**Hand-over after the visit to a spare-parts wholesaler**

They run their own warehouse and pay for their own repairs. Pickers lose hours carrying cartons to packing. They want a driverless warehouse carrier: people load its flat deck by hand and pick a station on a touch screen. It drives there, and later returns to its charging dock.

- **Load:** 150 kg in cartons of 350 x 290 x 225 mm, up to three high, anywhere on the deck. Free deck at least 700 x 500 mm, no higher than 360 mm.
- **Duty:** 1.2 m/s, eight hours on a charge, dry and indoors.
- **Room:** the narrowest gate is 750 mm. It must turn round in a 1,250 mm aisle.
- **Floor:** crests and dips of 15 mm within the machine's length, 10 mm door sills, and one 5 % ramp, 6 m long, where it must also stand without power.
- **People:** they share the aisles, and empty pallets, 144 mm high, lie about. ISO 3691-4 applies.
- **Screen:** for standing users, its middle 1,000 to 1,200 mm up, with a badge reader near it.
- **Rough handling:** a 200 N push toward the tail at the screen's top edge, and a 400 N blow from the side, 900 mm up. Neither may bend anything.
- **Docks:** already installed. Two level spring electrodes, 130 and 170 mm above the floor, stand 60 mm proud.
- **Breakdowns:** one person must be able to push a dead machine aside. Empty mass 80 kg at most.
- **Repairs:** their fitters have hand tools only. Battery, wheels and sensors must come out without taking the body apart.

We expect 300 a year. Works cost should stay under €7,500, bought units included, with €60,000 for tooling.

Our own sheet-metal and welding shop builds it. Its tumbler takes no sheet longer than 300 mm, or longer than 150 times its thickness.

**Design reasoning**

## What the load and the floor ask

I put the empty machine at 72 kg. With 150 kg on the deck that is 222 kg, and I reckon with 220 kg, or 2,158 N. The hard cases are a stack at either end of the deck, a sill, a stop on the ramp, and a push on the screen.

## Where wheels, screen and scanner go

| Question | Chosen | Rejected |
|---|---|---|
| Drive wheels | Two at mid-length: turning circle 1,115 mm | At the tail: about 1,810 mm, too much for the aisle |
| Keeping them down | Rockers that share the load | Rigid axles: the wheels hang free over a dip. Sprung wheels: see below |
| Screen | On a mast at the nose | In the middle: 416 mm of deck on each side, and two cartons in a row need 580 |
| Scanner | One, in a slot round the nose | Two at the corners: twice the price of a costly unit |
| Skin | One rolled sheet strip | A moulding this size would take the tooling money that the small moulds need |

The body is 920 x 560 mm. Safety edges round the nose and the tail add 45 mm on every side, which makes 1,010 x 650.

## Six wheels that stay down

Stopping at 1 m/s² takes 220 N. At a friction of 0.35 the drive wheels then need 220 / 0.35 = 629 N on them. Springs that strong would leave the empty machine, which weighs 706 N, only 706 - 629 = 77 N on its four castors.

So the load itself presses the wheels down. On each side a rocker joins the drive wheel to the rear castor. An arm carries the front castor, and its tail hangs on the rocker's nose by a 64 mm link. Both swing on 20 mm cross shafts, 270 mm before and behind the wheels. By their levers, with the castors reckoned at their swivels, the drive wheels take about 27 % of the load on the rear pivots and 37 % of that on the front ones, apart from the springs' share.

A coil-over damper (124 N, 6.2 N/mm) on each rocker's tail presses the rear castor down and so holds the nose down. Its buffers allow about 3.1° each way. The wheels then follow 20 to 24 mm of crest or dip, depending on how the castors trail.

## Push, hold and stop

Hub motors sit inside the 173 mm wheels. The frame's walls are 276 mm apart and the battery is 220 wide, so in-line gearmotors have no room.

| Case, 220 kg | Needed | Available |
|---|---|---|
| Start at 0.5 m/s², drag 2 % | 153 N, 6.6 N m a wheel | 18 N m peak |
| Up the ramp | 151 N, 6.5 N m a wheel | 6 N m rated, peak for the 5 s it lasts |
| Standing on the ramp | 108 N | 2 x 12 N m / 0.0865 m = 277 N from the spring brakes |

From 1.2 m/s a stop takes 0.72 m, or about 0.9 m with delays. The scanner's field reaches 1.1 m. Nothing scans behind, so backing is held to 0.15 m/s and the rear edge stops it.

An empty pallet lies under the scan. A depth camera in the mast's chin looks down for it, with its axis meeting the floor about 650 mm ahead of the lens.

## A mast that stands over a slot

The slot, 180 to 218 mm up, cuts the nose in two, and the mast stands over the gap. Each inner wall therefore reaches over the slot as a nose. A 3 mm bridge and a cross tube join the two noses, and a 6 mm tapped pad on the bridge takes the mast's screws.

A 200 N push at the head's top gives 200 x 0.865 = 173 N m at the foot, about 1 kN on each of the two front M6 screws. I estimate 130 MPa at the noses' roots, which are rounded R8. S235 yields at 235.

The mast is a box of 160 x 82 mm in 1.5 mm steel. The head leans back 18° to face a standing reader.

## Sheet metal for 300 a year

| Pieces | Material | Process | What it asks of the shape |
|---|---|---|---|
| Base, walls, bulkheads, bridge | S235, 2 and 3 mm | Laser, brake, weld | Flat blanks, 6 mm left beside welds |
| Beams, rockers, arms | S235 tube | Sawn, welded | Straight lengths |
| Pivot shafts | C45 | Turned, ground | One diameter |
| Shell, slot liner, rear cover | 5052, 1.5 mm | Laser; shell rolled, liner folded | Shell open by 4 mm at the tail |
| Mast, door | DC01, 1.5 mm | Laser; mast folded and welded | Straight folds; a flat door |
| Deck | 6061, 4 mm | Laser | Countersunk screws |
| Head, reader housing | ABS | Moulded | Draft, thin walls |
| Corner lenses | PC | Moulded | One shape for four corners |
| Button and stop wells | PA12 | Printed in powder | No tool |
| Axle clamps; contact block | 6061; acetal | Milled | Two set-ups |

Ten sheets have cut edges that a hand can meet, and most of them are too long or too limp for the tumbler. On all ten these edges are brushed to a 0.3 mm break while the blank is flat. The deck is one of them, since it is lifted by its rear edge.

## Bought units and leads

Motors with brakes, castors, dampers, bushes, rod ends, safety edges, batteries, computers, driver, safety relay, scanner, camera, display and buttons are bought.

Most supplies, and CAN, run along the left inner wall, signals and the stop circuit along the right. Motor leads leave the hollow axles with a slack loop, since the rockers move. Head, reader and camera leads climb inside the mast.

## Building and repairing it

1. Weld and coat the frame, fit rockers and arms, push the shafts through.
2. Fit dampers, then motors and castors from below.
3. Lower in trays and batteries, and lay the harness.
4. Fit slot liner and scanner, then spring the shell open and lower it.
5. Close the tail, bolt on the bare mast, fit the head, slide in the deck.

For the battery, a fitter takes off the load stop (two screws), the deck (eight) and a strap (four nuts). The brake release's reserve battery lies under the power tray, which must first be unplugged and lifted out (four screws). The scanner comes out through a hatch underneath. A drive wheel drops out after four clamp screws, once its leads are untied and unplugged under the deck.

## Against the brief

| Target | Verdict |
|---|---|
| 150 kg anywhere, three high | To be tested |
| Deck 700 x 500, up to 360 high | Met: 805 x 554 behind the load stop, 322 high |
| 1.2 m/s | Met on the level, at 132 rpm: the motors' 350 W at 6 N m means about 557. Missed down the ramp, at 0.8; the buyer has to be asked whether that will do |
| Eight hours | Not shown: a tenth of the charge is kept, and 922 x 0.9 = 829 Wh at an estimated 89 W is 9.3 h. A battery of 768 Wh would give 7.8. The 89 W is a guess and a rated scanner adds to it, but the charge lasts eight hours up to 829 / 8 = 103 W. The bought units draw up to 63 W, and rolling with a full load takes 43 x 1.2 = 52 W more. So the hours hang on how much of the day it drives, which the buyer must tell us; for driving without a pause the battery must grow |
| 750 gate, 1,250 aisle | Met by size: 650 and 1,115. Turning grip to be tested |
| 15 mm crests and dips | Met: 20 at the worst castor position |
| 10 mm sills | Missed when creeping. With a centred load the front castors need about 790 N and the motors give 416. At 0.5 m/s or more it should roll over; to be tested. Would the buyer lay wedges at the sills? |
| 5 % ramp | Brake torque suffices. Grip to be tested |
| Empty pallets | To be tested: the camera's axis meets the floor 620 mm beyond the bumper, and a stop from full speed takes about 900. To see the floor 1,100 beyond the bumper, 38.9° down, its view must open 54.5 - 38.9 = 15.6° above the axis. The camera is bought with a view at least 40° high, which opens 20° above it |
| ISO 3691-4 | Missed. The 190 g scanner has the size of a navigation unit, so I don't count its field as rated. A rated one must be fitted; it is larger, and its seat, the slot round its window and the hatch beneath it have still to be worked out. The model that follows has neither this scanner nor the sprung foot that the mast needs, and its release waits for both |
| Screen 1,000 to 1,200 up, reader near it | Met: 1,080, reader on the mast's side, 789 up |
| 200 and 400 N | Missed: the blow can tip the empty machine, and the sprung foot against that has still to be worked out. Strength to be tested |
| Docks | Met: contacts at 130 and 170, 31 behind the bumper's face |
| One person pushes it | Brake release at the tail. It is electric, so a reserve battery of 15 Wh feeds it when the main one is flat, and at 6 W holds the brakes open for about 2.5 h. Force to be tested |
| 80 kg | Not shown: 72 by estimate, but the rated scanner and the sprung foot come on top and have only 8 kg between them; to be weighed with both |
| Repairs with hand tools | To be tested |
| €7,500, tooling €60,000 | Not costed. One scanner, the sheet skin and only small moulds serve it; both sums have to be drawn up before release, with the rated scanner and the sprung foot in them |

One thin margin is still open. With the load at the tail, just after backing, the drive wheels carry only about 490 N, and the tyres have hardly any grip to spare for turning on the spot. The force that swivels the castors must be worked out; if it is too much, the rockers' pivots must move. A full stop down the ramp needs a friction of (220 + 108) / 629 = 0.52. So its map limits it to 0.8 m/s down the ramp, and from that speed or less, creeping apart, the driver brakes at 0.4 m/s² everywhere: (88 + 108) / 629 = 0.31, and it stands after about 0.9 m. The scanner's field is therefore 1.1 m at any speed above creeping. The front castors lift at about 205 N on the head. The empty machine starts to tip at about 150 N from the side, so the 400 N blow can throw it on somebody. The mast needs a sprung foot that gives way before any wheel lifts: below 150 x 0.578 = 87 N m sideways, and below 205 x 0.865 = 177 N m toward the tail. Its hinge, springs and travel, and the leads' way through it, have still to be worked out; whether its travel outlasts the blow is to be tested.

design.py (build123d, millimetres) builds the pieces and their assembly, and ends with product, the parts list, where each made piece names the folder of its shop programs. Its other words: bodies: what moves as one, the first standing still; joins: how the copies of a body hold; joints: a tree, each at 0 in the pose drawn; stops: copies that meet at the end of a range; loops: pins that close a linkage; rolls: how it runs on the floor; springs: their two ends; cables: drawn only; order: each copy with the way it comes from, and how far; show: about six seconds of the product at work; along: threaded on before the wire is fixed; carries: the load of its use; yearly: how many are made in a year; spec: the ratings, loads, sizes and flows of such a product; drives: what moves each axis; tools: tool points with their payload. Part 1 of 4:

FILE: design.py
"""Warehouse carrier with a mast screen. The nose points to -y; the origin is on the floor between the drive wheels."""
import functools
import math

from build123d import *


TILT = 18  # of the head, back from upright
FIT = 0.2  # a side, round tubes and spigots in laser-cut openings
GAP = 0.5  # round the mast, and round what is let into an opening
CLEAR = {3: 3.4, 4: 4.5, 5: 5.5, 6: 6.6, 8: 9}  # ISO 273 clearance holes
PITCH = {3: 0.5, 4: 0.7, 5: 0.8, 6: 1, 8: 1.25}
CLINCH_HOLE = {4: 5.4, 5: 6.4}
PILOT = 2.3  # for 2.9 tapping screws
EDGE_BREAK = 0.3
SHARP_HOLE = 20  # smaller holes are covered by screw heads, clinch nuts, a grommet or a flange, and keep their edges

# Shell: a band that is open at the tail. It is sprung apart to go on or come off, and is screwed down from the nose backward.
LENGTH, WIDTH, CORNER = 920, 560, 72
SKIN = 1.5
SKIRT_Z, DECK_Z = 42, 322
IN_X, IN_Y, IN_R = WIDTH / 2 - SKIN, LENGTH / 2 - SKIN, CORNER - SKIN
SEAM, SHELL_FLOAT = 4, 2  # the gap at the tail, and the room each way in the screw holes, take up the errors of shell and frame
WELD_GAP, WELD_Y = 0.2, -310  # the strip over the lidar slot is rolled loose, and welded shut on the left side
SHELL_PLAY = 1.5  # between the shell and the edges of the plates inside it
SLOT_Z0, SLOT_Z1, SLOT_END = 180, 218, -230
LIGHT_Z, LIGHT_H, LIGHT_REACH = 261, 24, 115
WELL_Y, WELL_L, WELL_H, WELL_DEEP, BUTTON_PITCH = -271, 112, 58, 6, 46
WELL_WALL, WELL_FLANGE = 2, 5
TRIM_Z, TRIM_PITCH, TRIM_Y = 305, 160, -345  # the screws along the top edge
SIDE_BRACKET = (56, 30, 22)
REAR_TRIM_X = 80
HATCH_W, HATCH_H, HATCH_Z, HATCH_SEAM = 232, 212, 190, 2.5  # rear opening
HATCH_SCREWS = [(x, z) for x in (-106, 106) for z in (-90, 0, 90)]

# Bumpers
BUMPER_OUT, BUMPER_H, BUMPER_END, BUMPER_R = 45, 26, 220, 6
BUMPER_Z = SKIRT_Z + BUMPER_H / 2
RAIL_T, RAIL_H, RAIL_SCREW_X, RAIL_SCREW_Y = 4, 20, 70, 265
PACKER_T, PACKER_H = 2, 14  # rail and packer make the T that the safety edge clips over
RAIL_OUT = PACKER_T + RAIL_T
EDGE_LEAD_D = 7  # hole for the safety edge's lead

# Deck
MAT_T, DECK_T = 2, 4
FRAME_Z = DECK_Z - MAT_T - DECK_T
DECK_SCREW_X, MAT_HOLE = 235, 10
GRIP_W, GRIP_H, GRIP_DEEP = 90, 20, 30  # finger notch under the deck's rear edge

# Frame
BASE_T, WALL_T, BRIDGE_T, PAD_T, GEAR_PAD_T = 2, 2, 3, 6, 8
FLOOR_Z = SKIRT_Z + BASE_T
TAB_H, END_TAB_W, SIDE_TAB = 26, 180, (104, 290)
WHEEL_NOTCH_X, WHEEL_NOTCH_L, CASTOR_HOLE = 146, 184, 156
BAY_WINDOW, BAY_WINDOW_AT = (90, 156), (195, 192)  # in the base plate, under each rocker and arm
LIDAR_WAY, LIDAR_WAY_Y, LIDAR_HATCH, LIDAR_HATCH_SCREWS = (110, 120), -372, (146, 140), (130, 90)
WALL_X, BULKHEAD_Y, LAND = 138, 300, 6  # inner faces; LAND is left beside a weld
BEAM_W, BEAM_H, BEAM_L, TUBE_WALL, TUBE_CORNER = 30, 20, 540, 2, 1.5  # a tube's corner radius, in walls
BEAM_Y, MAST_BEAM_Y = (-165, 125, 325), -370
DECK_LUG, DECK_LUG_SIDES = (24, 20), (1, -1, -1)  # each beam has its lugs behind or before it
BRIDGE_HALF, BRIDGE_LIP, BRIDGE_TIP_HOLE, BRIDGE_WINDOW = 172, 32, 8.5, (-332, 200, 30)
POST, POST_WALL, POST_X, POST_VENT = 20, 1.5, 258, 3.5
TAIL_Z = 116  # the walls' lower edge over the rear castors
NOSE_ROOT_R = 8  # under the walls' noses, which carry the mast over the lidar slot
CABLE_WINDOW, CABLE_WINDOW_Z, EDGE_TRIM = (236, 100), 248, (208, 6, 10)  # in the rear bulkhead

# Running gear. On each side a rocker joins the drive wheel to the rear castor, an arm carries the front castor, and a link hangs the arm's tail
# on the rocker's nose. So both pivots load the drive wheels, and 150 kg, three cartons high, may stand anywhere from the load stop to the tail.
# The drive wheels then carry 610 to 670 N, or 490 to 820 after backing, and all six wheels stay down in a stop at 1 m/s2, even 5 % downhill.
# A coil-over on each rocker's tail holds the nose down: against 119 kg on the deck's rear edge, 205 N on the head, or a start up a 10 % slope
# with the load at the tail. The wheels follow a crest or dip of 23 mm, and the castors take a 10 mm step at 0.5 m/s or more.
WHEEL_D, WHEEL_W, WHEEL_X = 173, 50, 237
AXLE_Z = WHEEL_D / 2
TOP_SPEED = 1200  # mm/s, the driver's limit
AXLE_D, AXLE_FLATS, AXLE_L = 16, 15, 48
CASTOR_X, CASTOR_Y = 184, 372
CASTOR_D, CASTOR_W = 75, 32
CASTOR_H = AXLE_Z + AXLE_FLATS / 2
CASTOR_TRAIL, CASTOR_PLATE, CASTOR_BOLTS = 30, (77, 67), (61.5, 51.5)
CASTOR_PAD, CASTOR_PAD_HOLE = (84, 76), 44
ARM, ARM_FROM, ARM_TO = 40, -36, 430  # square tube of the rockers
ARM_Z = CASTOR_H + GEAR_PAD_T
PIVOT_Y, PIVOT_Z = 270, ARM_Z + ARM / 2  # of the rockers
FRONT_PIVOT_Y = -PIVOT_Y  # of the castor arms
LINK_L, LINK_REACH, LINK_FOOT = 64, 19, 20  # eye to eye, and set 2 either way to level the deck; its lugs' overhang and their foot on the tube
LINK_Y = ARM_FROM - LINK_REACH
CASTOR_ARM_FROM, CASTOR_ARM_TO = -404, LINK_Y - LINK_REACH
SHAFT_D, JOURNAL_D, END_PLAY = 20, 19.96, 0.2  # ground to f7
BOSS_D, BOSS_L = 30, 56
BUSH_OD, BUSH_L, BUSH_FLANGE, BUSH_WALL = 23, 16.5, 30, 1.5
TUBE_BORE, SEAT_DEEP = 22, 19  # of the pivot tube
TUBE_HALF = CASTOR_X - BOSS_L / 2 - 2 * BUSH_WALL - END_PLAY  # the turned lengths of tube, bosses and shaft alone set the rockers' end play
SHAFT_HALF = CASTOR_X + BOSS_L / 2 + BUSH_WALL + END_PLAY
SHAFT_TAP, SHAFT_DRILL, SHAFT_CHAMFER, CHAMFER, END_WASHER_T = 16, 22, 1, 0.5, 3
CLAMP_L, CLAMP_H, CLAMP_R, CLAMP_GAP, CLAMP_BOLTS, CLAMP_TIP_HOLE = 46, 27, 4, 0.5, (24, 28), 7
DOWEL_D, DOWEL_HOLE, DOWEL_DEEP = 4, 4.1, 9  # two dowels set the wheel's toe
DOWELS = [(0, -CLAMP_BOLTS[1] / 2), (0, CLAMP_BOLTS[1] / 2)]
CLAMP_Z = CASTOR_H - CLAMP_GAP - CLAMP_H
CLAMP_GROOVE = (AXLE_D + 0.1, AXLE_FLATS - CLAMP_GAP)
LUG_T, LUG_W, LUG_EYE, LUG_GAP, PIN_D = 3, 24, 16, 14, 8
DAMPER_L, DAMPER_TRAVEL = 150, 7.5  # eye to eye, and each way from there to its own buffers, which stop rocker and arm
SPRING_WIRE, SPRING_D, SPRING_COILS, SPRING_FREE, SPRING_L, SPRING_SEAT = 3.5, 38, 6, 95, 75, 36  # 6.2 N/mm, 124 N as fitted
DAMPER_TOP = (BEAM_Y[2], FRAME_Z - BEAM_H - LUG_EYE)
DAMPER_RISE = math.asin((DAMPER_TOP[1] - ARM_Z - ARM - LUG_EYE) / DAMPER_L)
DAMPER_FOOT = (DAMPER_TOP[0] + DAMPER_L * math.cos(DAMPER_RISE), ARM_Z + ARM + LUG_EYE)

# Battery and electronics
BATTERY = (220, 160, 205)
BOX_T, BOX_H, BOX_PLAY = 1.5, 35, 0.5
BATTERY_Z = FLOOR_Z + BOX_T
STRAP_T, STRAP_W, STRAP_HALF, STRAP_FOOT, STRAP_SCREWS = 2, 50, 89, 107, (199, 28)  # it lies lengthwise, and lifts out clear of the harness
FOAM, FOAM_R, FOAM_T, FOAM_SQUEEZED = (140, 46), 3, 10, 7
STRAP_H = BOX_T + BATTERY[2] + FOAM_SQUEEZED + STRAP_T
TRAY_T, TRAY_W, TRAY_LIP, TRAY_SCREW_X, TRAY_BAR = 2, 250, 14, 112, (16, 6)
COMPUTER_TRAY_L, COMPUTER_Y, COMPUTER_Z, COMPUTER_BARS = 174, -200, 177, (-75, 75)  # Z is a tray's top, and its bars lie so far from its middle
POWER_TRAY_L, POWER_Y, POWER_Z, POWER_BARS = 150, 220, 152, (-62, 12)
TRAY_BARS = [(y + off, z - TRAY_T - TRAY_BAR[1] / 2) for y, z, bars in ((COMPUTER_Y, COMPUTER_Z, COMPUTER_BARS), (POWER_Y, POWER_Z, POWER_BARS)) for off in bars]
COMPUTER, COMPUTER_X = (110, 150, 45), -42
CONTROLLER, CONTROLLER_X = (56, 110, 26), 76
EAR, EAR_T, EAR_PITCH = 14, 2, 90  # the mounting flanges of these units
DRIVER, DRIVER_X = (74, 140, 31), -53
RESISTOR, RESISTOR_EARS, RESISTOR_STUDS, RESISTOR_Y, VENT_Y = (84, 40, 20), (115, 1.5), 102, 195, 252  # on the base plate, under the power tray
RESERVE, RESERVE_EARS, RESERVE_STUDS, RESERVE_X = (44, 44, 56), (72, 1.5), 58, 97  # the brake release's own battery, beside the resistor
BOARD, BOARD_X, BOARD_T, BOARD_R, BOARD_HOLES, STANDOFF_L = (102, 140), 54, 1.6, 3, (90, 128), 10
BOARD_Z = POWER_Z - TRAY_T + STANDOFF_L
# The middles of the power board's sockets.
BOARD_PORTS = {"battery": (28, 52), "drive": (-28, 52), "dock": (-42, 30), "socket": (-42, 14), "safety": (42, 30), "rear left": (42, -20),
               "rear right": (-42, -2), "front right": (-42, -18),
               "button": (-42, -34), "controller": (36, -52), "front left": (22, -52), "lidar": (8, -52), "computer": (-6, -52), "head": (-20, -52),
               "reserve": (42, 5), "release": (-1, 20), "logic": (-25, -62), "right brake": (-12, -62), "left brake": (1, -62)}
XT60_PITCH, XT30_PITCH = 7.2, 5
DIN_Z, DIN_L, DIN_SCREW_X = 145, 184, 76
RELAY, RELAY_X, CONTACTOR, CONTACTOR_X = (67.5, 84, 64), -56, (45, 76, 60), (47, 1)
PRECHARGE, PRECHARGE_X = (18, 76, 60), 80
LIDAR_Y, LIDAR_D = -417, 54
LIDAR_BODY, LIDAR_BODY_H, LIDAR_COLLAR, LIDAR_SCREWS = 64, 40, 62, 48
LIDAR_Z = SLOT_Z0 - SKIN - 1.5 - LIDAR_BODY_H
SHIM_BORE, SHIM_D, SHIM_T = 3.1, 6, 1  # DIN 988, one on each of the lidar's screws; changed for 0 to 2 in steps of 0.1 until the scan is level
BRACKET_Z = LIDAR_Z - SHIM_T
BRACKET_W, BRACKET_LIP, BRACKET_FOOT, BRACKET_SCREWS = 84, 20, 29, (48, 10)
BRACKET_SCREW_Z = BRACKET_Z - 18
LINER_FLANGE, LINER_LIP, LINER_SCREW_X, LINER_SCREW_UP = 210, 22, 88, 14
VEE_HALF, VEE_Y = 80, -376  # the flat of the slot's back wall

# Harness: a lane of cables lies flat on each inner wall, tied through slots
LANE_X, LANE_Z, LANE_PITCH, LANE_CABLES = WALL_X - 3.5, 241, 7, 7
LANE_TIES, LANE_TIE_SPAN = [(y, LANE_Z + (LANE_CABLES - 1) * LANE_PITCH / 2) for y in (-205, -47, 122)], LANE_CABLES * LANE_PITCH
MOTOR_TIE, MOTOR_TIE_SPAN = (122, 165), 20
TIE_W, TIE_T, TIE_SLOT = 4.8, 1.2, (6, 2.6)

# Rear cover's fittings, from its middle
REAR_STOP, SOCKET_AT, BLOCK_AT = (0, 48), (-70, 22), (0, -40)
STOP_WELL_D, STOP_WELL_DEEP = 76, 20  # the mushroom stands 17 out of the well, 12 when pressed, and 26 behind the bumper's face
STOP_HOLE, STOP_NOTCH = 22.3, (3.2, 12.95)  # IEC 60947-5-1 hole for a 22 mm button, and its notch
# The main switch and the brake release stay on two lands of the rear frame, and are worked through windows in the cover.
MAIN_SWITCH, MAIN_WINDOW, RELEASE, RELEASE_WINDOW, SWITCH_LAND = (-70, 66), (24, 54), (70, 66), 33, (50, 57)
BREAKER, BREAKER_BOSS, BREAKER_SCREWS = (19, 51, 41), (15, 28, 4), [(0, -21), (0, 21)]
BLOCK, BLOCK_R, BLOCK_SCREWS = (136, 76, 12), 6, (120, 56)
CONTACT, CONTACT_PITCH, CONTACT_SCREWS, CONTACT_SUNK = (100, 20, 6), 40, 60, 4  # for a dock with two level electrodes
CONTACT_R, CONTACT_PLAY, TAG_HOLE = 4, 0.3, 14
CONTACT_MIDDLES = [(0, -CONTACT_PITCH / 2), (0, CONTACT_PITCH / 2)]

# Lenses
LENS_T, LENS_LAP, LENS_PLAY, LENS_LEG = 2, 6, 0.2, LIGHT_REACH - CORNER
LIGHT_BOARD, LIGHT_BOARD_Z, LIGHT_SCREW_X = (136, 24), 24, 59

# Mast
MAST_W, MAST_D, FOOT_W = 160, 82, 200
MAST_T, NECK_T = 1.5, 2
MAST_FRONT = GAP - IN_Y  # just inside the shell's nose
MAST_BACK, MAST_Y, MAST_Z = MAST_FRONT + MAST_D, MAST_FRONT + MAST_D / 2, DECK_Z + PAD_T
FOOT_SCREWS = [(x, y) for x in (-90, 90) for y in (-26, 0, 26)]
FOOT_DOWELS, FOOT_DOWEL_HOLE = [(-71, 0), (71, 0)], 4.2
MAST_WAY, WAY_R, WAY_LAP = (120, 44), 10, 4  # cable way through foot and bridge; the pad's is wider and holds the cable plate
CHIN_Z, CHIN_OUT, CHIN_RISE = 904, 28, 20
CAMERA_WINDOW = (78, 14)
CAMERA, CAMERA_SCREWS = (90, 20, 18), 45
CAMERA_LUG, CAMERA_LUG_Z = (64, 20), 890  # welded inside the mast's front, facing the door
READER, READER_Y, READER_Z, READER_LAMP = (60, 122, 21), -408, 789, (-4, -42)
READER_R, READER_EDGE = 9, 6
READER_WALL, READER_SCREWS, READER_WAY = 2.5, 98, 14
PORT, PORT_Y, PORT_Z = (8, 16), -413, 661
MAST_STOP_Y, MAST_STOP_DEEP = -411, 20  # stop button in the mast's left side, clear of the load
STOP_PLATE, STOP_PLATE_SCREWS = (62, 164, 3), [(0, -73), (0, 73)]
STOP_OPENING = (130, 52)  # a driver reaches the reader's screws through it
MAST_LEADS = {"head supply": (4, -405, 5), "head": (-22, -405, 5), "camera": (36, -432, 4), "reader": (-32, READER_Y, 4), "service": (-42, PORT_Y, 4),
              "stop": (-52, -428, 4)}  # x, y and diameter at the cable plate
LOAD_STOP, LOAD_STOP_Z = (156, 52, 28), 350
LOAD_STOP_SCREWS = 100
DOOR, DOOR_LAP, DOOR_Z = (124, 250), 17, 825  # service door in the mast's back
DOOR_SCREWS = [(x, z) for x in (-54, 54) for z in (-105, 0, 105)]

# Head: x across, y up the screen, z out of it
HEAD_W, HEAD_H, HEAD_D, HEAD_R, HEAD_EDGE = 247, 256, 52, 11, 5
HEAD_AT = Location((0, -449, 1080), (90 - TILT, 0, 0))
HEAD_CROWN = 13  # the top is about level, so the back is this much taller than the face
GLASS, GLASS_R = (228, 182), 5
HEAD_WALL, BACK_WALL, DRAFT, BACK_D, BACK_EDGE = 2.5, 4, 1, 8, 6
PARTING = BACK_D - HEAD_D
RIM_GROW = -PARTING * math.tan(math.radians(DRAFT))
HEAD_FLOOR = BACK_WALL - HEAD_D
BOSS_H, ROOT_R = 9, 0.7
CASE_SCREWS = [(x, y) for x in (-106, 106) for y in (-111, 111)]
DISPLAY, DISPLAY_SCREWS = (236, 190), [(x, y) for x in (-60, 60) for y in (-104, 104)]
NECK_TOP, NECK_SCREWS, NECK_WAY, NECK_WAY_Y = 65, [(x, y) for x in (-68, 68) for y in (-108, 56)], (60, 36), -90
SCREEN_PC, SCREEN_PC_Y, SCREEN_PC_SCREWS = (140, 80), 5, (130, 70)
SPEAKER, SPEAKER_X, SPEAKER_Y, SPEAKER_SCREWS = (66, 31, 16), 49, 84, 78
ANTENNA, ANTENNA_X = (14, 60, 0.5), 100

# Load
CARTON, CARTON_X = (350, 290, 225), -20
CARTON_AT = [(-177, DECK_Z), (115, DECK_Z), (-35, DECK_Z + CARTON[2])]

SIDES = (-1, 1)  # the robot's right, its left
UP = (Align.CENTER, Align.CENTER, Align.MIN)
DOWN = (Align.CENTER, Align.CENTER, Align.MAX)


def grid(span, at=(0, 0)):
    """The corners of a rectangle."""
    return [(at[0] + i * span[0] / 2, at[1] + j * span[1] / 2) for i in SIDES for j in SIDES]


def on_head(y, z):
    """Y and Z in the robot of a point in the head's middle plane."""
    point = (HEAD_AT * Location((0, y, z))).position
    return point.Y, point.Z


def strip(points, t, plane=Plane.XY, radius=None):
    """Section of a bent sheet: one face runs through the points and the metal lies to their left. The inside radius is t, if not given."""
    spots = [Vector(p) for p in points]
    ways = [(b - a).normalized() for a, b in zip(spots, spots[1:])]
    lefts = [Vector(-w.Y, w.X) for w in (ways[0], *ways, ways[-1])]
    other = [p + (a + b) * (t / (1 + a.dot(b))) for p, a, b in zip(spots, lefts, lefts[1:])]
    turns_left = [a.cross(b).Z > 0 for a, b in zip(ways, ways[1:])]
    with BuildSketch(plane) as section:
        with BuildLine():
            FilletPolyline(*spots, radius=[(radius or t) + t * left for left in turns_left])
            FilletPolyline(*other, radius=[(radius or t) + t * (not left) for left in turns_left])
            Line(spots[0], other[0])
            Line(spots[-1], other[-1])
        make_face()
    return section.sketch


def flange(at, out, up, width, height, t, relief=True):
    """Folds a flange on the plate in hand. at: the middle of the corner that the two outer faces would make."""
    at, out, up = Vector(at), Vector(out), Vector(up)
    with BuildSketch(Plane(at, out, up)) as room:
        Rectangle(6 * t, width)
        if relief:
            with GridLocations(0, width + t, 1, 2):
                SlotOverall(7 * t, t)
    extrude(room.sketch, amount=t, dir=up, mode=Mode.SUBTRACT)
    extrude(strip([(-3 * t, 0), (0, 0), (0, height)], t, Plane(at, out, out.cross(up))), amount=width / 2, both=True)


def bore(plane, points, d, depth):
    """Holes into the part in hand, from a plane and against its normal."""
    with Locations(plane), Locations(*points):
        Cylinder(d / 2, depth, align=DOWN, mode=Mode.SUBTRACT)


def square_tube(w, h, wall, length, plane):
    """Stock hollow section, centred on a plane."""
    with BuildSketch(plane) as section:
        RectangleRounded(w, h, TUBE_CORNER * wall)
        RectangleRounded(w - 2 * wall, h - 2 * wall, (TUBE_CORNER - 1) * wall, mode=Mode.SUBTRACT)
    extrude(section.sketch, amount=length / 2, both=True)


def drafted(w, h, r, z0, z1, grow, crowns=(0, 0)):
    """A rounded block between two levels, larger by grow all round at the second. A crown lengthens a level toward +Y."""
    with BuildPart(mode=Mode.PRIVATE) as block:
        for z, more, crown in zip((z0, z1), (0, grow), crowns):
            with BuildSketch(Plane.XY.offset(z)):
                with Locations((0, crown / 2)):
                    RectangleRounded(w + 2 * more, h + 2 * more + crown, r + more)
        loft(ruled=True)
    return block.part


def taper(d, z0, z1, draft=DRAFT):
    """A round boss or core pin on the Z axis: d across at z1, and wider by its draft at z0."""
    radii = (d / 2 + abs(z1 - z0) * math.tan(math.radians(draft)), d / 2)
    return Solid.make_cone(*(radii if z0 < z1 else radii[::-1]), abs(z1 - z0), Plane.XY.offset(min(z0, z1)))


def round_roots(builder, z):
    """Rounds the roots of the bosses that stand on a wall at the level z."""
    roots = builder.edges().filter_by(GeomType.CIRCLE).filter_by(lambda e: e.is_closed and abs(e.arc_center.Z - z) < 0.01 and e.radius > 3)
    fillet(roots, ROOT_R)


def break_edges(builder, t):
    """Breaks the cut edges of a sheet on both faces. The laser cuts the piece as it is before this."""
    across = set(builder.edges().filter_by(GeomType.LINE).filter_by(lambda e: abs(e.length - t) < 0.001))
    cut_faces = builder.faces().filter_by(lambda f: any(e in across for e in f.edges()))
    rims = cut_faces.edges().filter_by(lambda e: e not in across and not (e.is_closed and 2 * e.radius < SHARP_HOLE))
    chamfer(rims, EDGE_BREAK)


# ---------------------------------------------------------------- skin

def make_shell(brushed=True):
    with BuildPart() as shell:
        with BuildSketch(Plane.XY.offset(SKIRT_Z)):
            RectangleRounded(WIDTH, LENGTH, CORNER)
            RectangleRounded(2 * IN_X, 2 * IN_Y, IN_R, mode=Mode.SUBTRACT)
            with Locations((0, LENGTH / 2)):
                Rectangle(SEAM, 4 * SKIN, mode=Mode.SUBTRACT)
        extrude(amount=DECK_Z - SKIRT_Z)
        with Locations((0, SLOT_END, SLOT_Z0)):  # lidar slot
            Box(2 * WIDTH, LENGTH, SLOT_Z1 - SLOT_Z0, align=(Align.CENTER, Align.MAX, Align.MIN), mode=Mode.SUBTRACT)
        with Locations((WIDTH / 2, WELD_Y, SLOT_Z1)):
            Box(4 * SKIN, WELD_GAP, DECK_Z, align=UP, mode=Mode.SUBTRACT)
        with Locations((0, 0, LIGHT_Z)), GridLocations(WIDTH, LENGTH, 2, 2):  # light windows
            Box(2 * LIGHT_REACH, 2 * LIGHT_REACH, LIGHT_H, mode=Mode.SUBTRACT)
        with BuildSketch(Plane.YZ.offset(-WIDTH / 2)):
            with Locations((WELL_Y, LIGHT_Z)):
                SlotOverall(WELL_L, WELL_H)
        extrude(amount=SKIN, mode=Mode.SUBTRACT)
        slot = (CLEAR[4] + 2 * SHELL_FLOAT, CLEAR[4])
        with BuildSketch(Plane.XZ.offset(-LENGTH / 2)):  # rear opening, finger notch and screw slots
            with Locations((0, HATCH_Z)):
                RectangleRounded(HATCH_W, HATCH_H, 8)
                Rectangle(GRIP_W, DECK_Z, align=(Align.CENTER, Align.MIN))
            with Locations(*REAR_TRIM):
                SlotOverall(*slot)
        extrude(amount=SKIN, mode=Mode.SUBTRACT)
        with BuildSketch(Plane.YZ), Locations((TRIM_Y, TRIM_Z)):
            SlotOverall(*slot)
        extrude(amount=WIDTH, both=True, mode=Mode.SUBTRACT)
        bore(Plane.XZ.offset(LENGTH / 2), FRONT_TRIM, CLEAR[4], SKIN)
        bore(Plane.XZ.offset(LENGTH / 2), [(s * RAIL_SCREW_X, BUMPER_Z) for s in SIDES], slot[0], LENGTH)  # wide holes under the bumper rails
        bore(Plane.YZ.offset(WIDTH / 2), [(s * RAIL_SCREW_Y, BUMPER_Z) for s in SIDES], slot[0], WIDTH)
        bore(Plane.XZ.offset(LENGTH / 2), [(RAIL_SCREW_X / 2, BUMPER_Z)], EDGE_LEAD_D + 2 * SHELL_FLOAT, SKIN)
        bore(Plane.XZ.offset(-IN_Y), [(-RAIL_SCREW_X / 2, BUMPER_Z)], EDGE_LEAD_D + 2 * SHELL_FLOAT, SKIN)
        if brushed:
            break_edges(shell, SKIN)
    return shell.part


INSIDE_SHELL = (2 * (IN_X - SHELL_PLAY), 2 * (IN_Y - SHELL_PLAY), IN_R - SHELL_PLAY)  # outline of base, deck and slot plates


def make_side_bracket():
    """Ties the shell's upper band to the deck plate. The origin is on its top, at the shell"""
    long, wide, high = SIDE_BRACKET
    with BuildPart() as bracket:
        extrude(strip([(0, -high), (0, 0), (-long, 0)], TRAY_T, Plane.XZ), amount=wide / 2, both=True)
        bore(Plane.XY, [(DECK_SCREW_X - IN_X, 0)], CLINCH_HOLE[4], TRAY_T)
        bore(Plane.YZ, [(0, TRIM_Z - FRAME_Z)], CLINCH_HOLE[4], TRAY_T)
    return bracket.part


def slot_plate():
    """Outline of the lidar slot's floor and ceiling, with wings behind the back wall."""
    back = -BULKHEAD_Y - WALL_T
    with BuildSketch() as outline:
        RectangleRounded(*INSIDE_SHELL)
        half = [(0, back), (LINER_FLANGE / 2 + 12, back), (LINER_FLANGE / 2 + 12, back - 8), (WALL_X + 16, back - 8), (IN_X - 8, SLOT_END + 8),
                (WIDTH, SLOT_END + 8), (WIDTH, -LENGTH)]
        Polygon(*[(-x, y) for x, y in half[1:]], *half[:0:-1], align=None, mode=Mode.INTERSECT)
    return outline.sketch


def make_slot_floor(brushed=True):
    with BuildPart() as floor:
        extrude(slot_plate(), amount=SKIN, dir=(0, 0, -1))
        flange((0, -BULKHEAD_Y - WALL_T, 0), (0, 1, 0), (0, 0, -1), LINER_FLANGE, LINER_LIP, SKIN)
        bore(Plane.XZ.offset(BULKHEAD_Y + WALL_T + SKIN), [(s * LINER_SCREW_X, -LINER_SCREW_UP) for s in SIDES], CLEAR[4], SKIN)
        bore(Plane.XY, [(0, LIDAR_Y)], LIDAR_COLLAR + 4, SKIN)
        if brushed:
            break_edges(floor, SKIN)
    return floor.part


def make_slot_ceiling(brushed=True):
    with BuildPart() as ceiling:
        extrude(slot_plate(), amount=SKIN, dir=(0, 0, 1))
        flange((0, -BULKHEAD_Y - WALL_T, 0), (0, 1, 0), (0, 0, 1), LINER_FLANGE, LINER_LIP, SKIN)
        bore(Plane.XZ.offset(BULKHEAD_Y + WALL_T + SKIN), [(s * LINER_SCREW_X, LINER_SCREW_UP) for s in SIDES], CLEAR[4], SKIN)
        if brushed:
            break_edges(ceiling, SKIN)
    return ceiling.part


def make_slot_wall():
    end = (IN_X - SHELL_PLAY - GAP, SLOT_END)
    with BuildPart() as wall:
        extrude(strip([(-end[0], end[1]), (-VEE_HALF, VEE_Y), (VEE_HALF, VEE_Y), end], SKIN), amount=SLOT_Z1 - SLOT_Z0, dir=(0, 0, 1))
    return wall.part


def make_rear_cover(brushed=True):
    """Z points out of the robot, from the outer face"""
    with BuildPart() as cover:
        with BuildSketch():
            RectangleRounded(HATCH_W - 2 * HATCH_SEAM, HATCH_H - 2 * HATCH_SEAM, 8 - HATCH_SEAM)
            with Locations(BLOCK_AT):  # keeps the contacts' screws clear of metal
                RectangleRounded(CONTACT_SCREWS + 26, CONTACT_PITCH + 20, 6, mode=Mode.SUBTRACT)
                with GridLocations(BLOCK[0] + 30, 10, 2, 7):  # vents
                    SlotOverall(20, 4, mode=Mode.SUBTRACT)
            with Locations(MAIN_SWITCH):
                RectangleRounded(*MAIN_WINDOW, 6, mode=Mode.SUBTRACT)
        extrude(amount=-SKIN)
        bore(Plane.XY, [RELEASE], RELEASE_WINDOW, SKIN)
        bore(Plane.XY, HATCH_SCREWS + grid(BLOCK_SCREWS, BLOCK_AT), CLEAR[4], SKIN)
        bore(Plane.XY, [REAR_STOP], STOP_WELL_D + 2 * FIT, SKIN)
        bore(Plane.XY, [SOCKET_AT], 16.2, SKIN)  # GX16 socket
        if brushed:
            break_edges(cover, SKIN)
    return cover.part


def make_stop_well():
    """Sinks the rear stop button behind the bumper's face. Z points out of the cover, from its outer face"""
    with BuildPart() as well:
        Cylinder(STOP_WELL_D / 2, STOP_WELL_DEEP + WELL_WALL, align=DOWN)
        Cylinder(STOP_WELL_D / 2 + WELL_FLANGE, WELL_WALL, align=UP)  # a blow on the button presses this flange onto the cover
        bore(Plane.XY.offset(WELL_WALL), [(0, 0)], STOP_WELL_D - 2 * WELL_WALL, STOP_WELL_DEEP + WELL_WALL)
        Hole(STOP_HOLE / 2)
    return well.part


def make_contact_block():
    with BuildPart() as block:
        with BuildSketch():
            RectangleRounded(*BLOCK[:2], BLOCK_R)
        extrude(amount=BLOCK[2])
        with BuildSketch(Plane.XY.offset(BLOCK[2])):
            with GridLocations(0, CONTACT_PITCH, 1, 2):
                RectangleRounded(CONTACT[0] + 2 * CONTACT_PLAY, CONTACT[1] + 2 * CONTACT_PLAY, CONTACT_R + CONTACT_PLAY)
        extrude(amount=-CONTACT_SUNK, mode=Mode.SUBTRACT)
        bore(Plane.XY.offset(BLOCK[2]), grid((CONTACT_SCREWS, CONTACT_PITCH)), CLEAR[4], BLOCK[2])
        bore(Plane.XY.offset(BLOCK[2]), CONTACT_MIDDLES, TAG_HOLE, BLOCK[2])  # each lead is screwed straight to its contact
        bore(Plane.XY.offset(BLOCK[2]), grid(BLOCK_SCREWS), 4, BLOCK[2])  # M4
    return block.part


def make_dock_contact():
    with BuildPart() as contact:
        with BuildSketch():
            RectangleRounded(*CONTACT[:2], CONTACT_R)
            with GridLocations(CONTACT_SCREWS / 2, 0, 3, 1):
                Circle(4 / 2, mode=Mode.SUBTRACT)  # M4
        extrude(amount=CONTACT[2])
    return contact.part


def round_the_nose(out, end):
    """Points of a line that runs round the nose, so far outside the shell."""
    x, y = WIDTH / 2 + out, -LENGTH / 2 - out
    return [(-x, -end), (-x, y), (x, y), (x, -end)]


def nose_band(inside, outside, high, end=BUMPER_END, mode=Mode.ADD):
    """A band round the nose, between two distances from the shell."""
    extrude(strip(round_the_nose(outside, end), outside - inside, radius=CORNER + inside), amount=high / 2, both=True, mode=mode)


def rail_seats(out):
    """Places of a bumper's four screws, so far outside the shell."""
    front = [Plane((s * RAIL_SCREW_X, -LENGTH / 2 - out, 0), z_dir=(0, -1, 0)).location for s in SIDES]
    return front + [Plane((s * (WIDTH / 2 + out), -RAIL_SCREW_Y, 0), z_dir=(s, 0, 0)).location for s in SIDES]


def make_bumper_rail():
    with BuildPart() as rail:
        nose_band(PACKER_T, RAIL_OUT, RAIL_H)
        with Locations(*rail_seats(RAIL_OUT)):
            CounterSinkHole(CLEAR[4] / 2, 4.6, RAIL_T, 90)
        bore(Plane.XZ.offset(LENGTH / 2 + RAIL_OUT), [(RAIL_SCREW_X / 2, 0)], EDGE_LEAD_D, RAIL_T)
    return rail.part


def make_rail_packer():
    with BuildPart() as packer:
        nose_band(0, PACKER_T, PACKER_H)
        with Locations(*rail_seats(PACKER_T)):
            Hole(CLEAR[4] / 2, PACKER_T)
        bore(Plane.XZ.offset(LENGTH / 2 + PACKER_T), [(RAIL_SCREW_X / 2, 0)], EDGE_LEAD_D, PACKER_T)
    return packer.part


def lens_section(outside, inside, leg):
    """Section of a corner between two radii, with straight legs. The corner's centre is the origin, and Z bisects it."""
    with BuildSketch(Plane.XZ) as section:
        tip, run = outside * math.sqrt(2), (outside + leg) / math.sqrt(2)
        add(strip([(run, tip - run), (0, tip), (-run, tip - run)], outside - inside, radius=inside))
    return section.sketch


LENS_END = ((IN_R + LENS_LEG + LENS_LAP) / math.sqrt(2), (IN_R - LENS_LEG - LENS_LAP) / math.sqrt(2))  # X and Z where the bonding face ends


def make_lens():
    with BuildPart() as lens:
        extrude(lens_section(CORNER, IN_R, LENS_LEG), amount=LIGHT_H / 2 - LENS_PLAY, both=True)  # the band in the window
        Box(math.sqrt(2) * (IN_R + LENS_LEG) - 2 * LENS_PLAY, LIGHT_H, 3 * CORNER, mode=Mode.INTERSECT)
        extrude(lens_section(IN_R, IN_R - LENS_T, LENS_LEG + 2 * LENS_LAP), amount=LIGHT_H, both=True)  # bonding flange
        with BuildSketch(Plane.YZ):
            with Locations((0, CORNER)):
                Trapezoid(LIGHT_H + 2 * LENS_LAP + 1, CORNER, 90 - DRAFT, rotation=180, align=(Align.CENTER, Align.MIN))
        extrude(amount=LENS_END[0], both=True, mode=Mode.INTERSECT)
        with BuildPart(mode=Mode.SUBTRACT):  # cored out behind the band
            extrude(lens_section(CORNER - LENS_T, IN_R - 2 * LENS_T, LENS_LEG), amount=LIGHT_H / 2 - LENS_T, both=True)
            Box(math.sqrt(2) * (IN_R + LENS_LEG) - 3 * LENS_T, LIGHT_H, 3 * CORNER, mode=Mode.INTERSECT)
        root = (CORNER - LENS_T) * math.sqrt(2) - LIGHT_SCREW_X
        with BuildPart():  # bosses for the light board
            with GridLocations(2 * LIGHT_SCREW_X, 0, 2, 1):
                add(taper(5.8, root + 5, LIGHT_BOARD_Z, 0.5))
            extrude(lens_section(CORNER + 10, CORNER - LENS_T / 2, LENS_LEG), amount=LIGHT_H, both=True, mode=Mode.SUBTRACT)
        with GridLocations(2 * LIGHT_SCREW_X, 0, 2, 1):
            add(taper(PILOT - 0.1, LIGHT_BOARD_Z, root - 0.5, 0.5), mode=Mode.SUBTRACT)
    return lens.part


def make_light_board():
    with BuildPart() as board:
        with BuildSketch():
            RectangleRounded(*LIGHT_BOARD, BOARD_R)
            with GridLocations(2 * LIGHT_SCREW_X, 0, 2, 1):
                Circle(3.2 / 2, mode=Mode.SUBTRACT)
        extrude(amount=BOARD_T)
    return board.part


def make_button_well():
    """Z points out of the shell, from its outer face."""
    with BuildPart() as well:
        with BuildSketch():
            SlotOverall(WELL_L - 2 * FIT, WELL_H - 2 * FIT)
        extrude(amount=-WELL_DEEP - WELL_WALL)
        with BuildSketch(Plane.XY.offset(-SKIN)):  # bonding flange
            SlotOverall(WELL_L + 2 * WELL_FLANGE, WELL_H + 2 * WELL_FLANGE)
        extrude(amount=-WELL_WALL)
        for z, less in ((0, 4), (-WELL_DEEP, 10)):
            with BuildSketch(Plane.XY.offset(z)):
                SlotOverall(WELL_L - less, WELL_H - less)
        loft(ruled=True, mode=Mode.SUBTRACT)
        bore(Plane.XY, [(s * BUTTON_PITCH / 2, 0) for s in SIDES], 22.4, 2 * WELL_DEEP)  # 22 mm buttons
    return well.part


DECK_LUGS = [(s * DECK_SCREW_X, y + k * (BEAM_W + DECK_LUG[1]) / 2) for y, k in zip(BEAM_Y, DECK_LUG_SIDES) for s in SIDES]
DECK_SCREWS = [(s * DECK_SCREW_X, TRIM_Y) for s in SIDES] + DECK_LUGS


def deck_outline():
    with BuildSketch() as outline:
        RectangleRounded(*INSIDE_SHELL)
        with Locations((0, MAST_FRONT)):
            RectangleRounded(FOOT_W + 2 * GAP, 2 * (MAST_D + GAP), 4, mode=Mode.SUBTRACT)
    return outline.sketch


def make_deck_plate(brushed=True):
    with BuildPart() as deck:
        extrude(deck_outline(), amount=DECK_T)
        with Locations(Plane.XY.offset(DECK_T)), Locations(*DECK_SCREWS):
            CounterSinkHole(CLEAR[4] / 2, 4.6, DECK_T, 90)
        if brushed:
            break_edges(deck, DECK_T)
    return deck.part


def make_deck_mat():
    with BuildPart() as mat:
        extrude(deck_outline(), amount=MAT_T)
        bore(Plane.XY.offset(MAT_T), DECK_SCREWS, MAT_HOLE, MAT_T)
    return mat.part


# ---------------------------------------------------------------- mast and head

NECK_BOTTOM = -HEAD_H / 2 - RIM_GROW - GAP
NECK_FOOT, NECK_KNEE = on_head(NECK_BOTTOM, -HEAD_D), on_head(NECK_TOP, -HEAD_D)
CHIN_Y = MAST_FRONT - CHIN_OUT
CHIN_TOP = NECK_FOOT[1] + (NECK_FOOT[0] - CHIN_Y) * math.tan(math.radians(TILT))
CHIN = Plane((0, MAST_FRONT - CHIN_OUT / 2, CHIN_Z + CHIN_RISE / 2), (1, 0, 0), (0, -CHIN_RISE, -CHIN_OUT))
MAST_RIGHT = Plane((-MAST_W / 2, 0, 0), (0, -1, 0), (-1, 0, 0))
MAST_STOP = Plane((MAST_W / 2, MAST_STOP_Y, READER_Z), (0, 1, 0), (1, 0, 0))
MAST_REAR = Plane((0, MAST_BACK, 0), (-1, 0, 0), (0, 1, 0))
READER_HOLES = [(-READER_Y, READER_Z + s * READER_SCREWS / 2) for s in SIDES]
DOOR_HOLES = [(x, DOOR_Z + z) for x, z in DOOR_SCREWS]
CAMERA_HOLES = [(s * CAMERA_SCREWS / 2, 0) for s in SIDES]
CAMERA_BACK = CHIN.offset(-MAST_T - CAMERA[2])
CAMERA_SEAT = Plane((0, MAST_FRONT + MAST_T + PAD_T, CAMERA_LUG_Z), (-1, 0, 0), (0, 1, 0))
LOAD_STOP_HOLES = [(s * LOAD_STOP_SCREWS / 2, LOAD_STOP_Z) for s in SIDES]


def make_mast_channel(brushed=True):
    x = MAST_W / 2
    with BuildPart() as channel:
        extrude(strip([(x, CHIN_Y), (x, MAST_BACK), (-x, MAST_BACK), (-x, CHIN_Y)], MAST_T, Plane.XY.offset(MAST_Z)), amount=NECK_KNEE[1] - MAST_Z,
                dir=(0, 0, 1))
        with BuildSketch(Plane.YZ):  # the sides follow the chin and the head
            Polygon((MAST_FRONT, MAST_Z), (MAST_BACK + 1, MAST_Z), (MAST_BACK + 1, NECK_KNEE[1]), NECK_KNEE, NECK_FOOT,
                    (CHIN_Y, CHIN_TOP), (CHIN_Y, CHIN_Z + CHIN_RISE), (MAST_FRONT, CHIN_Z), align=None)
        extrude(amount=MAST_W, both=True, mode=Mode.INTERSECT)
        with BuildSketch(MAST_REAR):
            with Locations((0, DOOR_Z)):
                RectangleRounded(DOOR[0] - 2 * DOOR_LAP, DOOR[1] - 2 * DOOR_LAP, 8)
        extrude(amount=-MAST_T, mode=Mode.SUBTRACT)
        with BuildSketch(MAST_RIGHT):
            with Locations((-PORT_Y, PORT_Z)):
                RectangleRounded(PORT[0] + 2 * FIT, PORT[1] + 2 * FIT, 1)
        extrude(amount=-MAST_T, mode=Mode.SUBTRACT)
        bore(MAST_REAR, DOOR_HOLES, CLINCH_HOLE[4], MAST_T)
        bore(MAST_REAR, LOAD_STOP_HOLES, CLINCH_HOLE[5], MAST_T)
        bore(MAST_RIGHT, READER_HOLES, CLEAR[3], MAST_T)
        bore(MAST_RIGHT, [(-READER_Y, READER_Z)], READER_WAY, MAST_T)  # the reader's lead
        with BuildSketch(MAST_STOP):
            SlotOverall(*STOP_OPENING, rotation=90)
        extrude(amount=-MAST_T, mode=Mode.SUBTRACT)
        bore(MAST_STOP, STOP_PLATE_SCREWS, CLINCH_HOLE[4], MAST_T)
        if brushed:
            break_edges(channel, MAST_T)
    return channel.part


def make_mast_front(brushed=True):
    with BuildPart() as front:
        line = [(CHIN_Y, CHIN_TOP - GAP), (CHIN_Y, CHIN_Z + CHIN_RISE), (MAST_FRONT, CHIN_Z), (MAST_FRONT, MAST_Z)]
        extrude(strip(line, MAST_T, Plane.YZ), amount=MAST_W / 2 - MAST_T, both=True)
        with BuildSketch(CHIN):
            SlotOverall(*CAMERA_WINDOW)
        extrude(amount=-MAST_T, mode=Mode.SUBTRACT)
        if brushed:
            break_edges(front, MAST_T)
    return front.part


def make_camera_lug():
    """Z = 0 is the face that the bracket lies on"""
    with BuildPart() as lug:
        Box(*CAMERA_LUG, PAD_T, align=DOWN)
        bore(Plane.XY, CAMERA_HOLES, 4, PAD_T)  # M4
    return lug.part


def make_camera_bracket():
    """Holds the camera by its back"""
    seat, top = CAMERA_SEAT.origin.Y, CAMERA_BACK.from_local_coords((0, CAMERA[1] / 2))
    knee = top.Z - (seat - top.Y) * CHIN_RISE / CHIN_OUT
    with BuildPart() as bracket:
        extrude(strip([(top.Y, top.Z), (seat, knee), (seat, CAMERA_LUG_Z - CAMERA_LUG[1] / 2)], TRAY_T, Plane.YZ), amount=CAMERA_LUG[0] / 2, both=True)
        bore(CAMERA_BACK, CAMERA_HOLES, CLEAR[3], TRAY_T)
        bore(CAMERA_SEAT.offset(TRAY_T), CAMERA_HOLES, CLEAR[5], TRAY_T)  # wide, so that the window places the camera
    return bracket.part


def make_stop_plate():
    """The yellow ground of the mast's stop button. Z points out of the mast, from its outer face"""
    w, l, t = STOP_PLATE
    well = STOP_OPENING[1] - 2 * FIT
    with BuildPart() as plate:
        with BuildSketch():
            RectangleRounded(w, l, 12)
        extrude(amount=t)
        chamfer(plate.edges().group_by(Axis.Z)[-1], 1)
        Cylinder(well / 2, MAST_STOP_DEEP + WELL_WALL, align=DOWN)
        bore(Plane.XY.offset(t), [(0, 0)], well - 2 * WELL_WALL, MAST_STOP_DEEP + t)
        Hole(STOP_HOLE / 2)
        bore(Plane.XY.offset(t), STOP_PLATE_SCREWS, CLEAR[4], t)
    return plate.part


def make_neck_plate():
    back = Plane(HEAD_AT).offset(-HEAD_D)
    with BuildPart() as neck:
        with BuildSketch(back):
            with Locations((0, NECK_TOP)):
                RectangleRounded(MAST_W - 2 * MAST_T, NECK_TOP - NECK_BOTTOM, 3, align=(Align.CENTER, Align.MAX))
            with Locations((0, NECK_WAY_Y)):
                RectangleRounded(*NECK_WAY, 8, mode=Mode.SUBTRACT)
        extrude(amount=-NECK_T)
        bore(back, NECK_SCREWS, 5, NECK_T)  # flush M5 clinch studs
        bore(back, [(0, 0)], 10, NECK_T)  # clears the head's sprue mark
    return neck.part


def make_mast_foot():
    with BuildPart() as foot:
        with BuildSketch():
            RectangleRounded(FOOT_W, MAST_D, 6)
            RectangleRounded(*MAST_WAY, WAY_R, mode=Mode.SUBTRACT)
        extrude(amount=PAD_T)
        bore(Plane.XY.offset(PAD_T), FOOT_SCREWS, CLEAR[6], PAD_T)
        bore(Plane.XY.offset(PAD_T), FOOT_DOWELS, FOOT_DOWEL_HOLE, PAD_T)
    return foot.part


def make_cable_plate():
    """Grommet and strain relief of the mast's leads, which go in by its slits"""
    lap = WAY_LAP - GAP
    with BuildPart() as plate:
        with BuildSketch():
            RectangleRounded(MAST_WAY[0] + 2 * lap, MAST_WAY[1] + 2 * lap, WAY_R + lap)
            for x, y, d in MAST_LEADS.values():
                with Locations((x, y - MAST_Y)):
                    Circle(d / 2, mode=Mode.SUBTRACT)
                    Rectangle(1, MAST_WAY[1], align=(Align.CENTER, Align.MIN if y > MAST_Y else Align.MAX), mode=Mode.SUBTRACT)
        extrude(amount=PAD_T)
    return plate.part


def make_mast_door(brushed=True):
    with BuildPart() as door:
        with BuildSketch():
            RectangleRounded(*DOOR, 8)
        extrude(amount=MAST_T)
        bore(Plane.XY.offset(MAST_T), DOOR_SCREWS, CLEAR[4], MAST_T)
        if brushed:
            break_edges(door, MAST_T)
    return door.part


def reader_room():
    w, h, d = READER
    with BuildPart(mode=Mode.PRIVATE) as room:
        add(drafted(w - 2 * READER_WALL, h - 2 * READER_WALL, READER_R - READER_WALL, 0, d - READER_WALL, -0.45))
        fillet(room.edges().group_by(Axis.Z)[-1], READER_EDGE - READER_WALL)
    return room.part


def make_reader_housing():
    w, h, d = READER
    with BuildPart() as housing:
        add(drafted(w, h, READER_R, 0, d, -0.5))
        fillet(housing.edges().group_by(Axis.Z)[-1], READER_EDGE)
        add(reader_room(), mode=Mode.SUBTRACT)
        with GridLocations(0, READER_SCREWS, 1, 2):
            add(taper(7.5, d - READER_WALL, 0, 0.5))
            add(taper(3.68, 0, d - READER_WALL, 0.5), mode=Mode.SUBTRACT)  # M3 heat-set inserts
        round_roots(housing, d - READER_WALL)
        bore(Plane.XY.offset(d), [READER_LAMP], 5.2, READER_WALL)  # 5 mm LED
    return housing.part

def bezel_room():
    with BuildPart(mode=Mode.PRIVATE) as room:
        less = HEAD_WALL * (1 - math.tan(math.radians(DRAFT)))
        add(drafted(HEAD_W - 2 * less, HEAD_H - 2 * less, HEAD_R - less, -HEAD_WALL, PARTING, RIM_GROW + less - HEAD_WALL, (GAP, HEAD_CROWN)))
        fillet(room.edges().group_by(Axis.Z)[-1], HEAD_EDGE - HEAD_WALL)
    return room.part


def make_head_bezel():
    top = -HEAD_WALL - BOSS_H
    with BuildPart() as bezel:
        add(drafted(HEAD_W, HEAD_H, HEAD_R, 0, PARTING, RIM_GROW, (0, HEAD_CROWN)))
        fillet(bezel.edges().group_by(Axis.Z)[-1], HEAD_EDGE)
        add(bezel_room(), mode=Mode.SUBTRACT)
        with BuildSketch():
            RectangleRounded(GLASS[0] + 2 * GAP, GLASS[1] + 2 * GAP, GLASS_R + GAP)
        extrude(amount=-HEAD_WALL, mode=Mode.SUBTRACT)
        with Locations(*CASE_SCREWS):
            add(taper(8, -HEAD_WALL, top))
            add(taper(3.85, top, -HEAD_WALL, 0.5), mode=Mode.SUBTRACT)  # M3 heat-set inserts
        with Locations(*DISPLAY_SCREWS):
            add(taper(6, -HEAD_WALL, top))
            add(taper(PILOT - 0.1, top, -HEAD_WALL, 0.5), mode=Mode.SUBTRACT)
        round_roots(bezel, -HEAD_WALL)
    return bezel.part


def back_room():
    with BuildPart(mode=Mode.PRIVATE) as room:
        less = HEAD_WALL - RIM_GROW
        add(drafted(HEAD_W - 2 * less, HEAD_H - 2 * less, HEAD_R - less, PARTING, HEAD_FLOOR, -0.15, (HEAD_CROWN, HEAD_CROWN)))
        fillet(room.edges().group_by(Axis.Z)[0], BACK_EDGE - HEAD_WALL)
    return room.part


TOWER_TOP = -HEAD_WALL - BOSS_H
TOWER_FLOOR = TOWER_TOP - 2
SCREEN_PC_HOLES = grid(SCREEN_PC_SCREWS, (0, SCREEN_PC_Y))
SPEAKER_HOLES = [(s * SPEAKER_X + k * SPEAKER_SCREWS / 2, SPEAKER_Y) for s in SIDES for k in SIDES]


def tower_bores():
    """The wells down which the case screws go, from behind."""
    return [Pos(x, y) * taper(7, -HEAD_D, TOWER_FLOOR) for x, y in CASE_SCREWS]


def make_head_back():
    """With towers for the case screws and bosses for computer and speakers"""
    with BuildPart() as back:
        add(drafted(HEAD_W + 2 * RIM_GROW, HEAD_H + 2 * RIM_GROW, HEAD_R + RIM_GROW, PARTING, -HEAD_D, -0.2, (HEAD_CROWN, HEAD_CROWN)))
        fillet(back.edges().group_by(Axis.Z)[0], BACK_EDGE)
        add(back_room(), mode=Mode.SUBTRACT)
        with Locations(*CASE_SCREWS):
            add(taper(10.4, HEAD_FLOOR, TOWER_TOP))
        add(tower_bores(), mode=Mode.SUBTRACT)
        bore(Plane.XY.offset(TOWER_TOP), CASE_SCREWS, CLEAR[3], TOWER_TOP - TOWER_FLOOR)
        with Locations(*SCREEN_PC_HOLES, *SPEAKER_HOLES):
            add(taper(6, HEAD_FLOOR, HEAD_FLOOR + BOSS_H))
            add(taper(PILOT - 0.1, HEAD_FLOOR + BOSS_H, HEAD_FLOOR, 0.5), mode=Mode.SUBTRACT)
        round_roots(back, HEAD_FLOOR)
        with BuildSketch(Plane.XY.offset(-HEAD_D)):
            with Locations((0, NECK_WAY_Y)):
                RectangleRounded(*NECK_WAY, 8)
            with Locations(*[(s * SPEAKER_X, SPEAKER_Y) for s in SIDES]), GridLocations(0, 6, 1, 4):  # sound slots
                SlotOverall(SPEAKER[0] - 14, 2.5)
        extrude(amount=BACK_WALL, mode=Mode.SUBTRACT)
        bore(Plane.XY.offset(HEAD_FLOOR), NECK_SCREWS, CLEAR[5], BACK_WALL)
    return back.part


# ---------------------------------------------------------------- frame, all

STRAP_HOLES = grid(STRAP_SCREWS[::-1])
RESISTOR_HOLES = [(s * RESISTOR_STUDS / 2, RESISTOR_Y) for s in SIDES]
RESERVE_HOLES = [(RESERVE_X + s * RESERVE_STUDS / 2, RESISTOR_Y) for s in SIDES]
LIDAR_HATCH_HOLES = grid(LIDAR_HATCH_SCREWS, (0, LIDAR_WAY_Y))


def make_base_plate(brushed=True):
    with BuildPart() as base:
        with BuildSketch():
            RectangleRounded(*INSIDE_SHELL)
            with GridLocations(WIDTH, 0, 2, 1):
                RectangleRounded(WIDTH - 2 * WHEEL_NOTCH_X, WHEEL_NOTCH_L, 12, mode=Mode.SUBTRACT)
            with GridLocations(2 * CASTOR_X, 2 * CASTOR_Y, 2, 2):
                Circle(CASTOR_HOLE / 2, mode=Mode.SUBTRACT)
            with GridLocations(2 * BAY_WINDOW_AT[0], 2 * BAY_WINDOW_AT[1], 2, 2):
                RectangleRounded(*BAY_WINDOW, 12, mode=Mode.SUBTRACT)
            with Locations((0, LIDAR_WAY_Y)):  # the lidar is changed through this
                RectangleRounded(*LIDAR_WAY, 12, mode=Mode.SUBTRACT)
            with Locations((0, VENT_Y)), GridLocations(70, 12, 3, 6):  # air comes in under the power tray
                SlotOverall(56, 5, mode=Mode.SUBTRACT)
        extrude(amount=BASE_T)
        z = BUMPER_Z - SKIRT_Z
        for s in SIDES:  # flanges for the shell and the bumper rails
            flange((0, s * IN_Y, 0), (0, s, 0), (0, 0, 1), END_TAB_W, TAB_H, BASE_T)
            end = Plane((0, s * IN_Y, 0), (-s, 0, 0), (0, s, 0))
            bore(end, [(k * RAIL_SCREW_X, z) for k in SIDES], CLINCH_HOLE[4], BASE_T)
            bore(end, [(RAIL_SCREW_X / 2, z)], EDGE_LEAD_D, BASE_T)
            for k in SIDES:
                flange((s * IN_X, k * sum(SIDE_TAB) / 2, 0), (s, 0, 0), (0, 0, 1), SIDE_TAB[1] - SIDE_TAB[0], TAB_H, BASE_T)
        bore(Plane.YZ.offset(IN_X), [(k * RAIL_SCREW_Y, z) for k in SIDES], CLINCH_HOLE[4], WIDTH)
        bore(Plane.XY.offset(BASE_T), LIDAR_HATCH_HOLES, CLINCH_HOLE[4], BASE_T)
        bore(Plane.XY.offset(BASE_T), STRAP_HOLES + RESISTOR_HOLES + RESERVE_HOLES, 5, BASE_T)  # flush M5 clinch studs
        if brushed:
            break_edges(base, BASE_T)
    return base.part


def make_lidar_hatch():
    with BuildPart() as hatch:
        with BuildSketch():
            RectangleRounded(*LIDAR_HATCH, 8)
        extrude(amount=SKIN)
        bore(Plane.XY.offset(SKIN), grid(LIDAR_HATCH_SCREWS), CLEAR[4], SKIN)
    return hatch.part


WALL_WINDOWS = [(-250, 242, 60, 96), (-98, 240, 80, 100), (-165, 105, 140, 84), (35, 220, 140, 140), (0, 92, 150, 64), (210, 235, 140, 110), (162, 94, 134, 64),
                (380, 220, 110, 110)]  # y, z, length, height


def make_inner_wall():
    foot, nose, tail = BULKHEAD_Y + WALL_T + LAND, BRIDGE_T - IN_Y, IN_Y - WALL_T
    over_slot, under_bridge = SLOT_Z1 + SKIN + 4, FRAME_Z - BRIDGE_T
    with BuildPart() as wall:
        with BuildSketch(Plane.YZ) as outline:
            Polygon((-foot + 2, FLOOR_Z), (foot, FLOOR_Z), (foot, TAIL_Z), (tail, TAIL_Z), (tail, FRAME_Z), (LAND - BULKHEAD_Y, FRAME_Z),
                    (LAND - BULKHEAD_Y, under_bridge),
                    (nose + BRIDGE_T, under_bridge), (nose, under_bridge - BRIDGE_T), (nose, under_bridge - 35), (-foot - 20, over_slot),
                    (-foot + 2, over_slot), align=None)
            fillet(outline.vertices().sort_by_distance((-foot + 2, over_slot))[0], NOSE_ROOT_R)
            with Locations(*[(y, FRAME_Z) for y in BEAM_Y]):
                Rectangle(BEAM_W + 2 * FIT, 2 * BEAM_H, mode=Mode.SUBTRACT)
            with Locations(*TRAY_BARS):
                Rectangle(TRAY_BAR[0] + 2 * FIT, TRAY_BAR[1] + 2 * FIT, mode=Mode.SUBTRACT)
            with Locations((PIVOT_Y, PIVOT_Z), (FRONT_PIVOT_Y, PIVOT_Z)):
                Circle(BOSS_D / 2 + FIT, mode=Mode.SUBTRACT)
            for y, z, length, height in WALL_WINDOWS:
                with Locations((y, z)):
                    RectangleRounded(length, height, 15, mode=Mode.SUBTRACT)
            with Locations(*LANE_TIES), GridLocations(0, LANE_TIE_SPAN + TIE_T, 1, 2):
                SlotOverall(*TIE_SLOT, mode=Mode.SUBTRACT)
            with Locations(MOTOR_TIE), GridLocations(MOTOR_TIE_SPAN + TIE_T, 0, 2, 1):
                SlotOverall(*TIE_SLOT, rotation=90, mode=Mode.SUBTRACT)
        extrude(amount=WALL_T / 2, both=True)
    return wall.part


def bulkhead(top, windows):
    with BuildSketch(Plane.XZ) as outline:
        with Locations((0, FLOOR_Z)):
            Rectangle(2 * WALL_X, top - FLOOR_Z, align=(Align.CENTER, Align.MIN))
        for x, z, w, h in windows:
            with Locations((x, z)):
                RectangleRounded(w, h, 12, mode=Mode.SUBTRACT)
    return outline.sketch


LINER_HOLES = [(s * LINER_SCREW_X, z) for z in (SLOT_Z0 - LINER_SCREW_UP, SLOT_Z1 + LINER_SCREW_UP) for s in SIDES]
BRACKET_HOLES = grid(BRACKET_SCREWS, (0, BRACKET_SCREW_Z))
FRONT_TRIM, REAR_TRIM = [(k * TRIM_PITCH, TRIM_Z) for k in (-1, 0, 1)], [(s * REAR_TRIM_X, TRIM_Z) for s in SIDES]
REAR_FRAME_HOLES = [(x, HATCH_Z + z) for x, z in HATCH_SCREWS] + REAR_TRIM


def make_front_bulkhead():
    with BuildPart() as plate:
        extrude(bulkhead(FRAME_Z - BRIDGE_T, [(-84, 104, 72, 90), (84, 104, 72, 90), (0, 270, 230, 52), (0, 195, 130, 60)]), amount=WALL_T / 2, both=True)
        bore(Plane.XZ.offset(WALL_T / 2), LINER_HOLES + BRACKET_HOLES, CLINCH_HOLE[4], WALL_T)
    return plate.part


def make_rear_bulkhead():
    with BuildPart() as plate:
        extrude(bulkhead(FRAME_Z, [(0, 88, 236, 60), (0, CABLE_WINDOW_Z, *CABLE_WINDOW)]), amount=WALL_T / 2, both=True)
        bore(Plane.XZ.offset(WALL_T / 2), [(s * DIN_SCREW_X, DIN_Z) for s in SIDES], CLINCH_HOLE[4], WALL_T)
    return plate.part
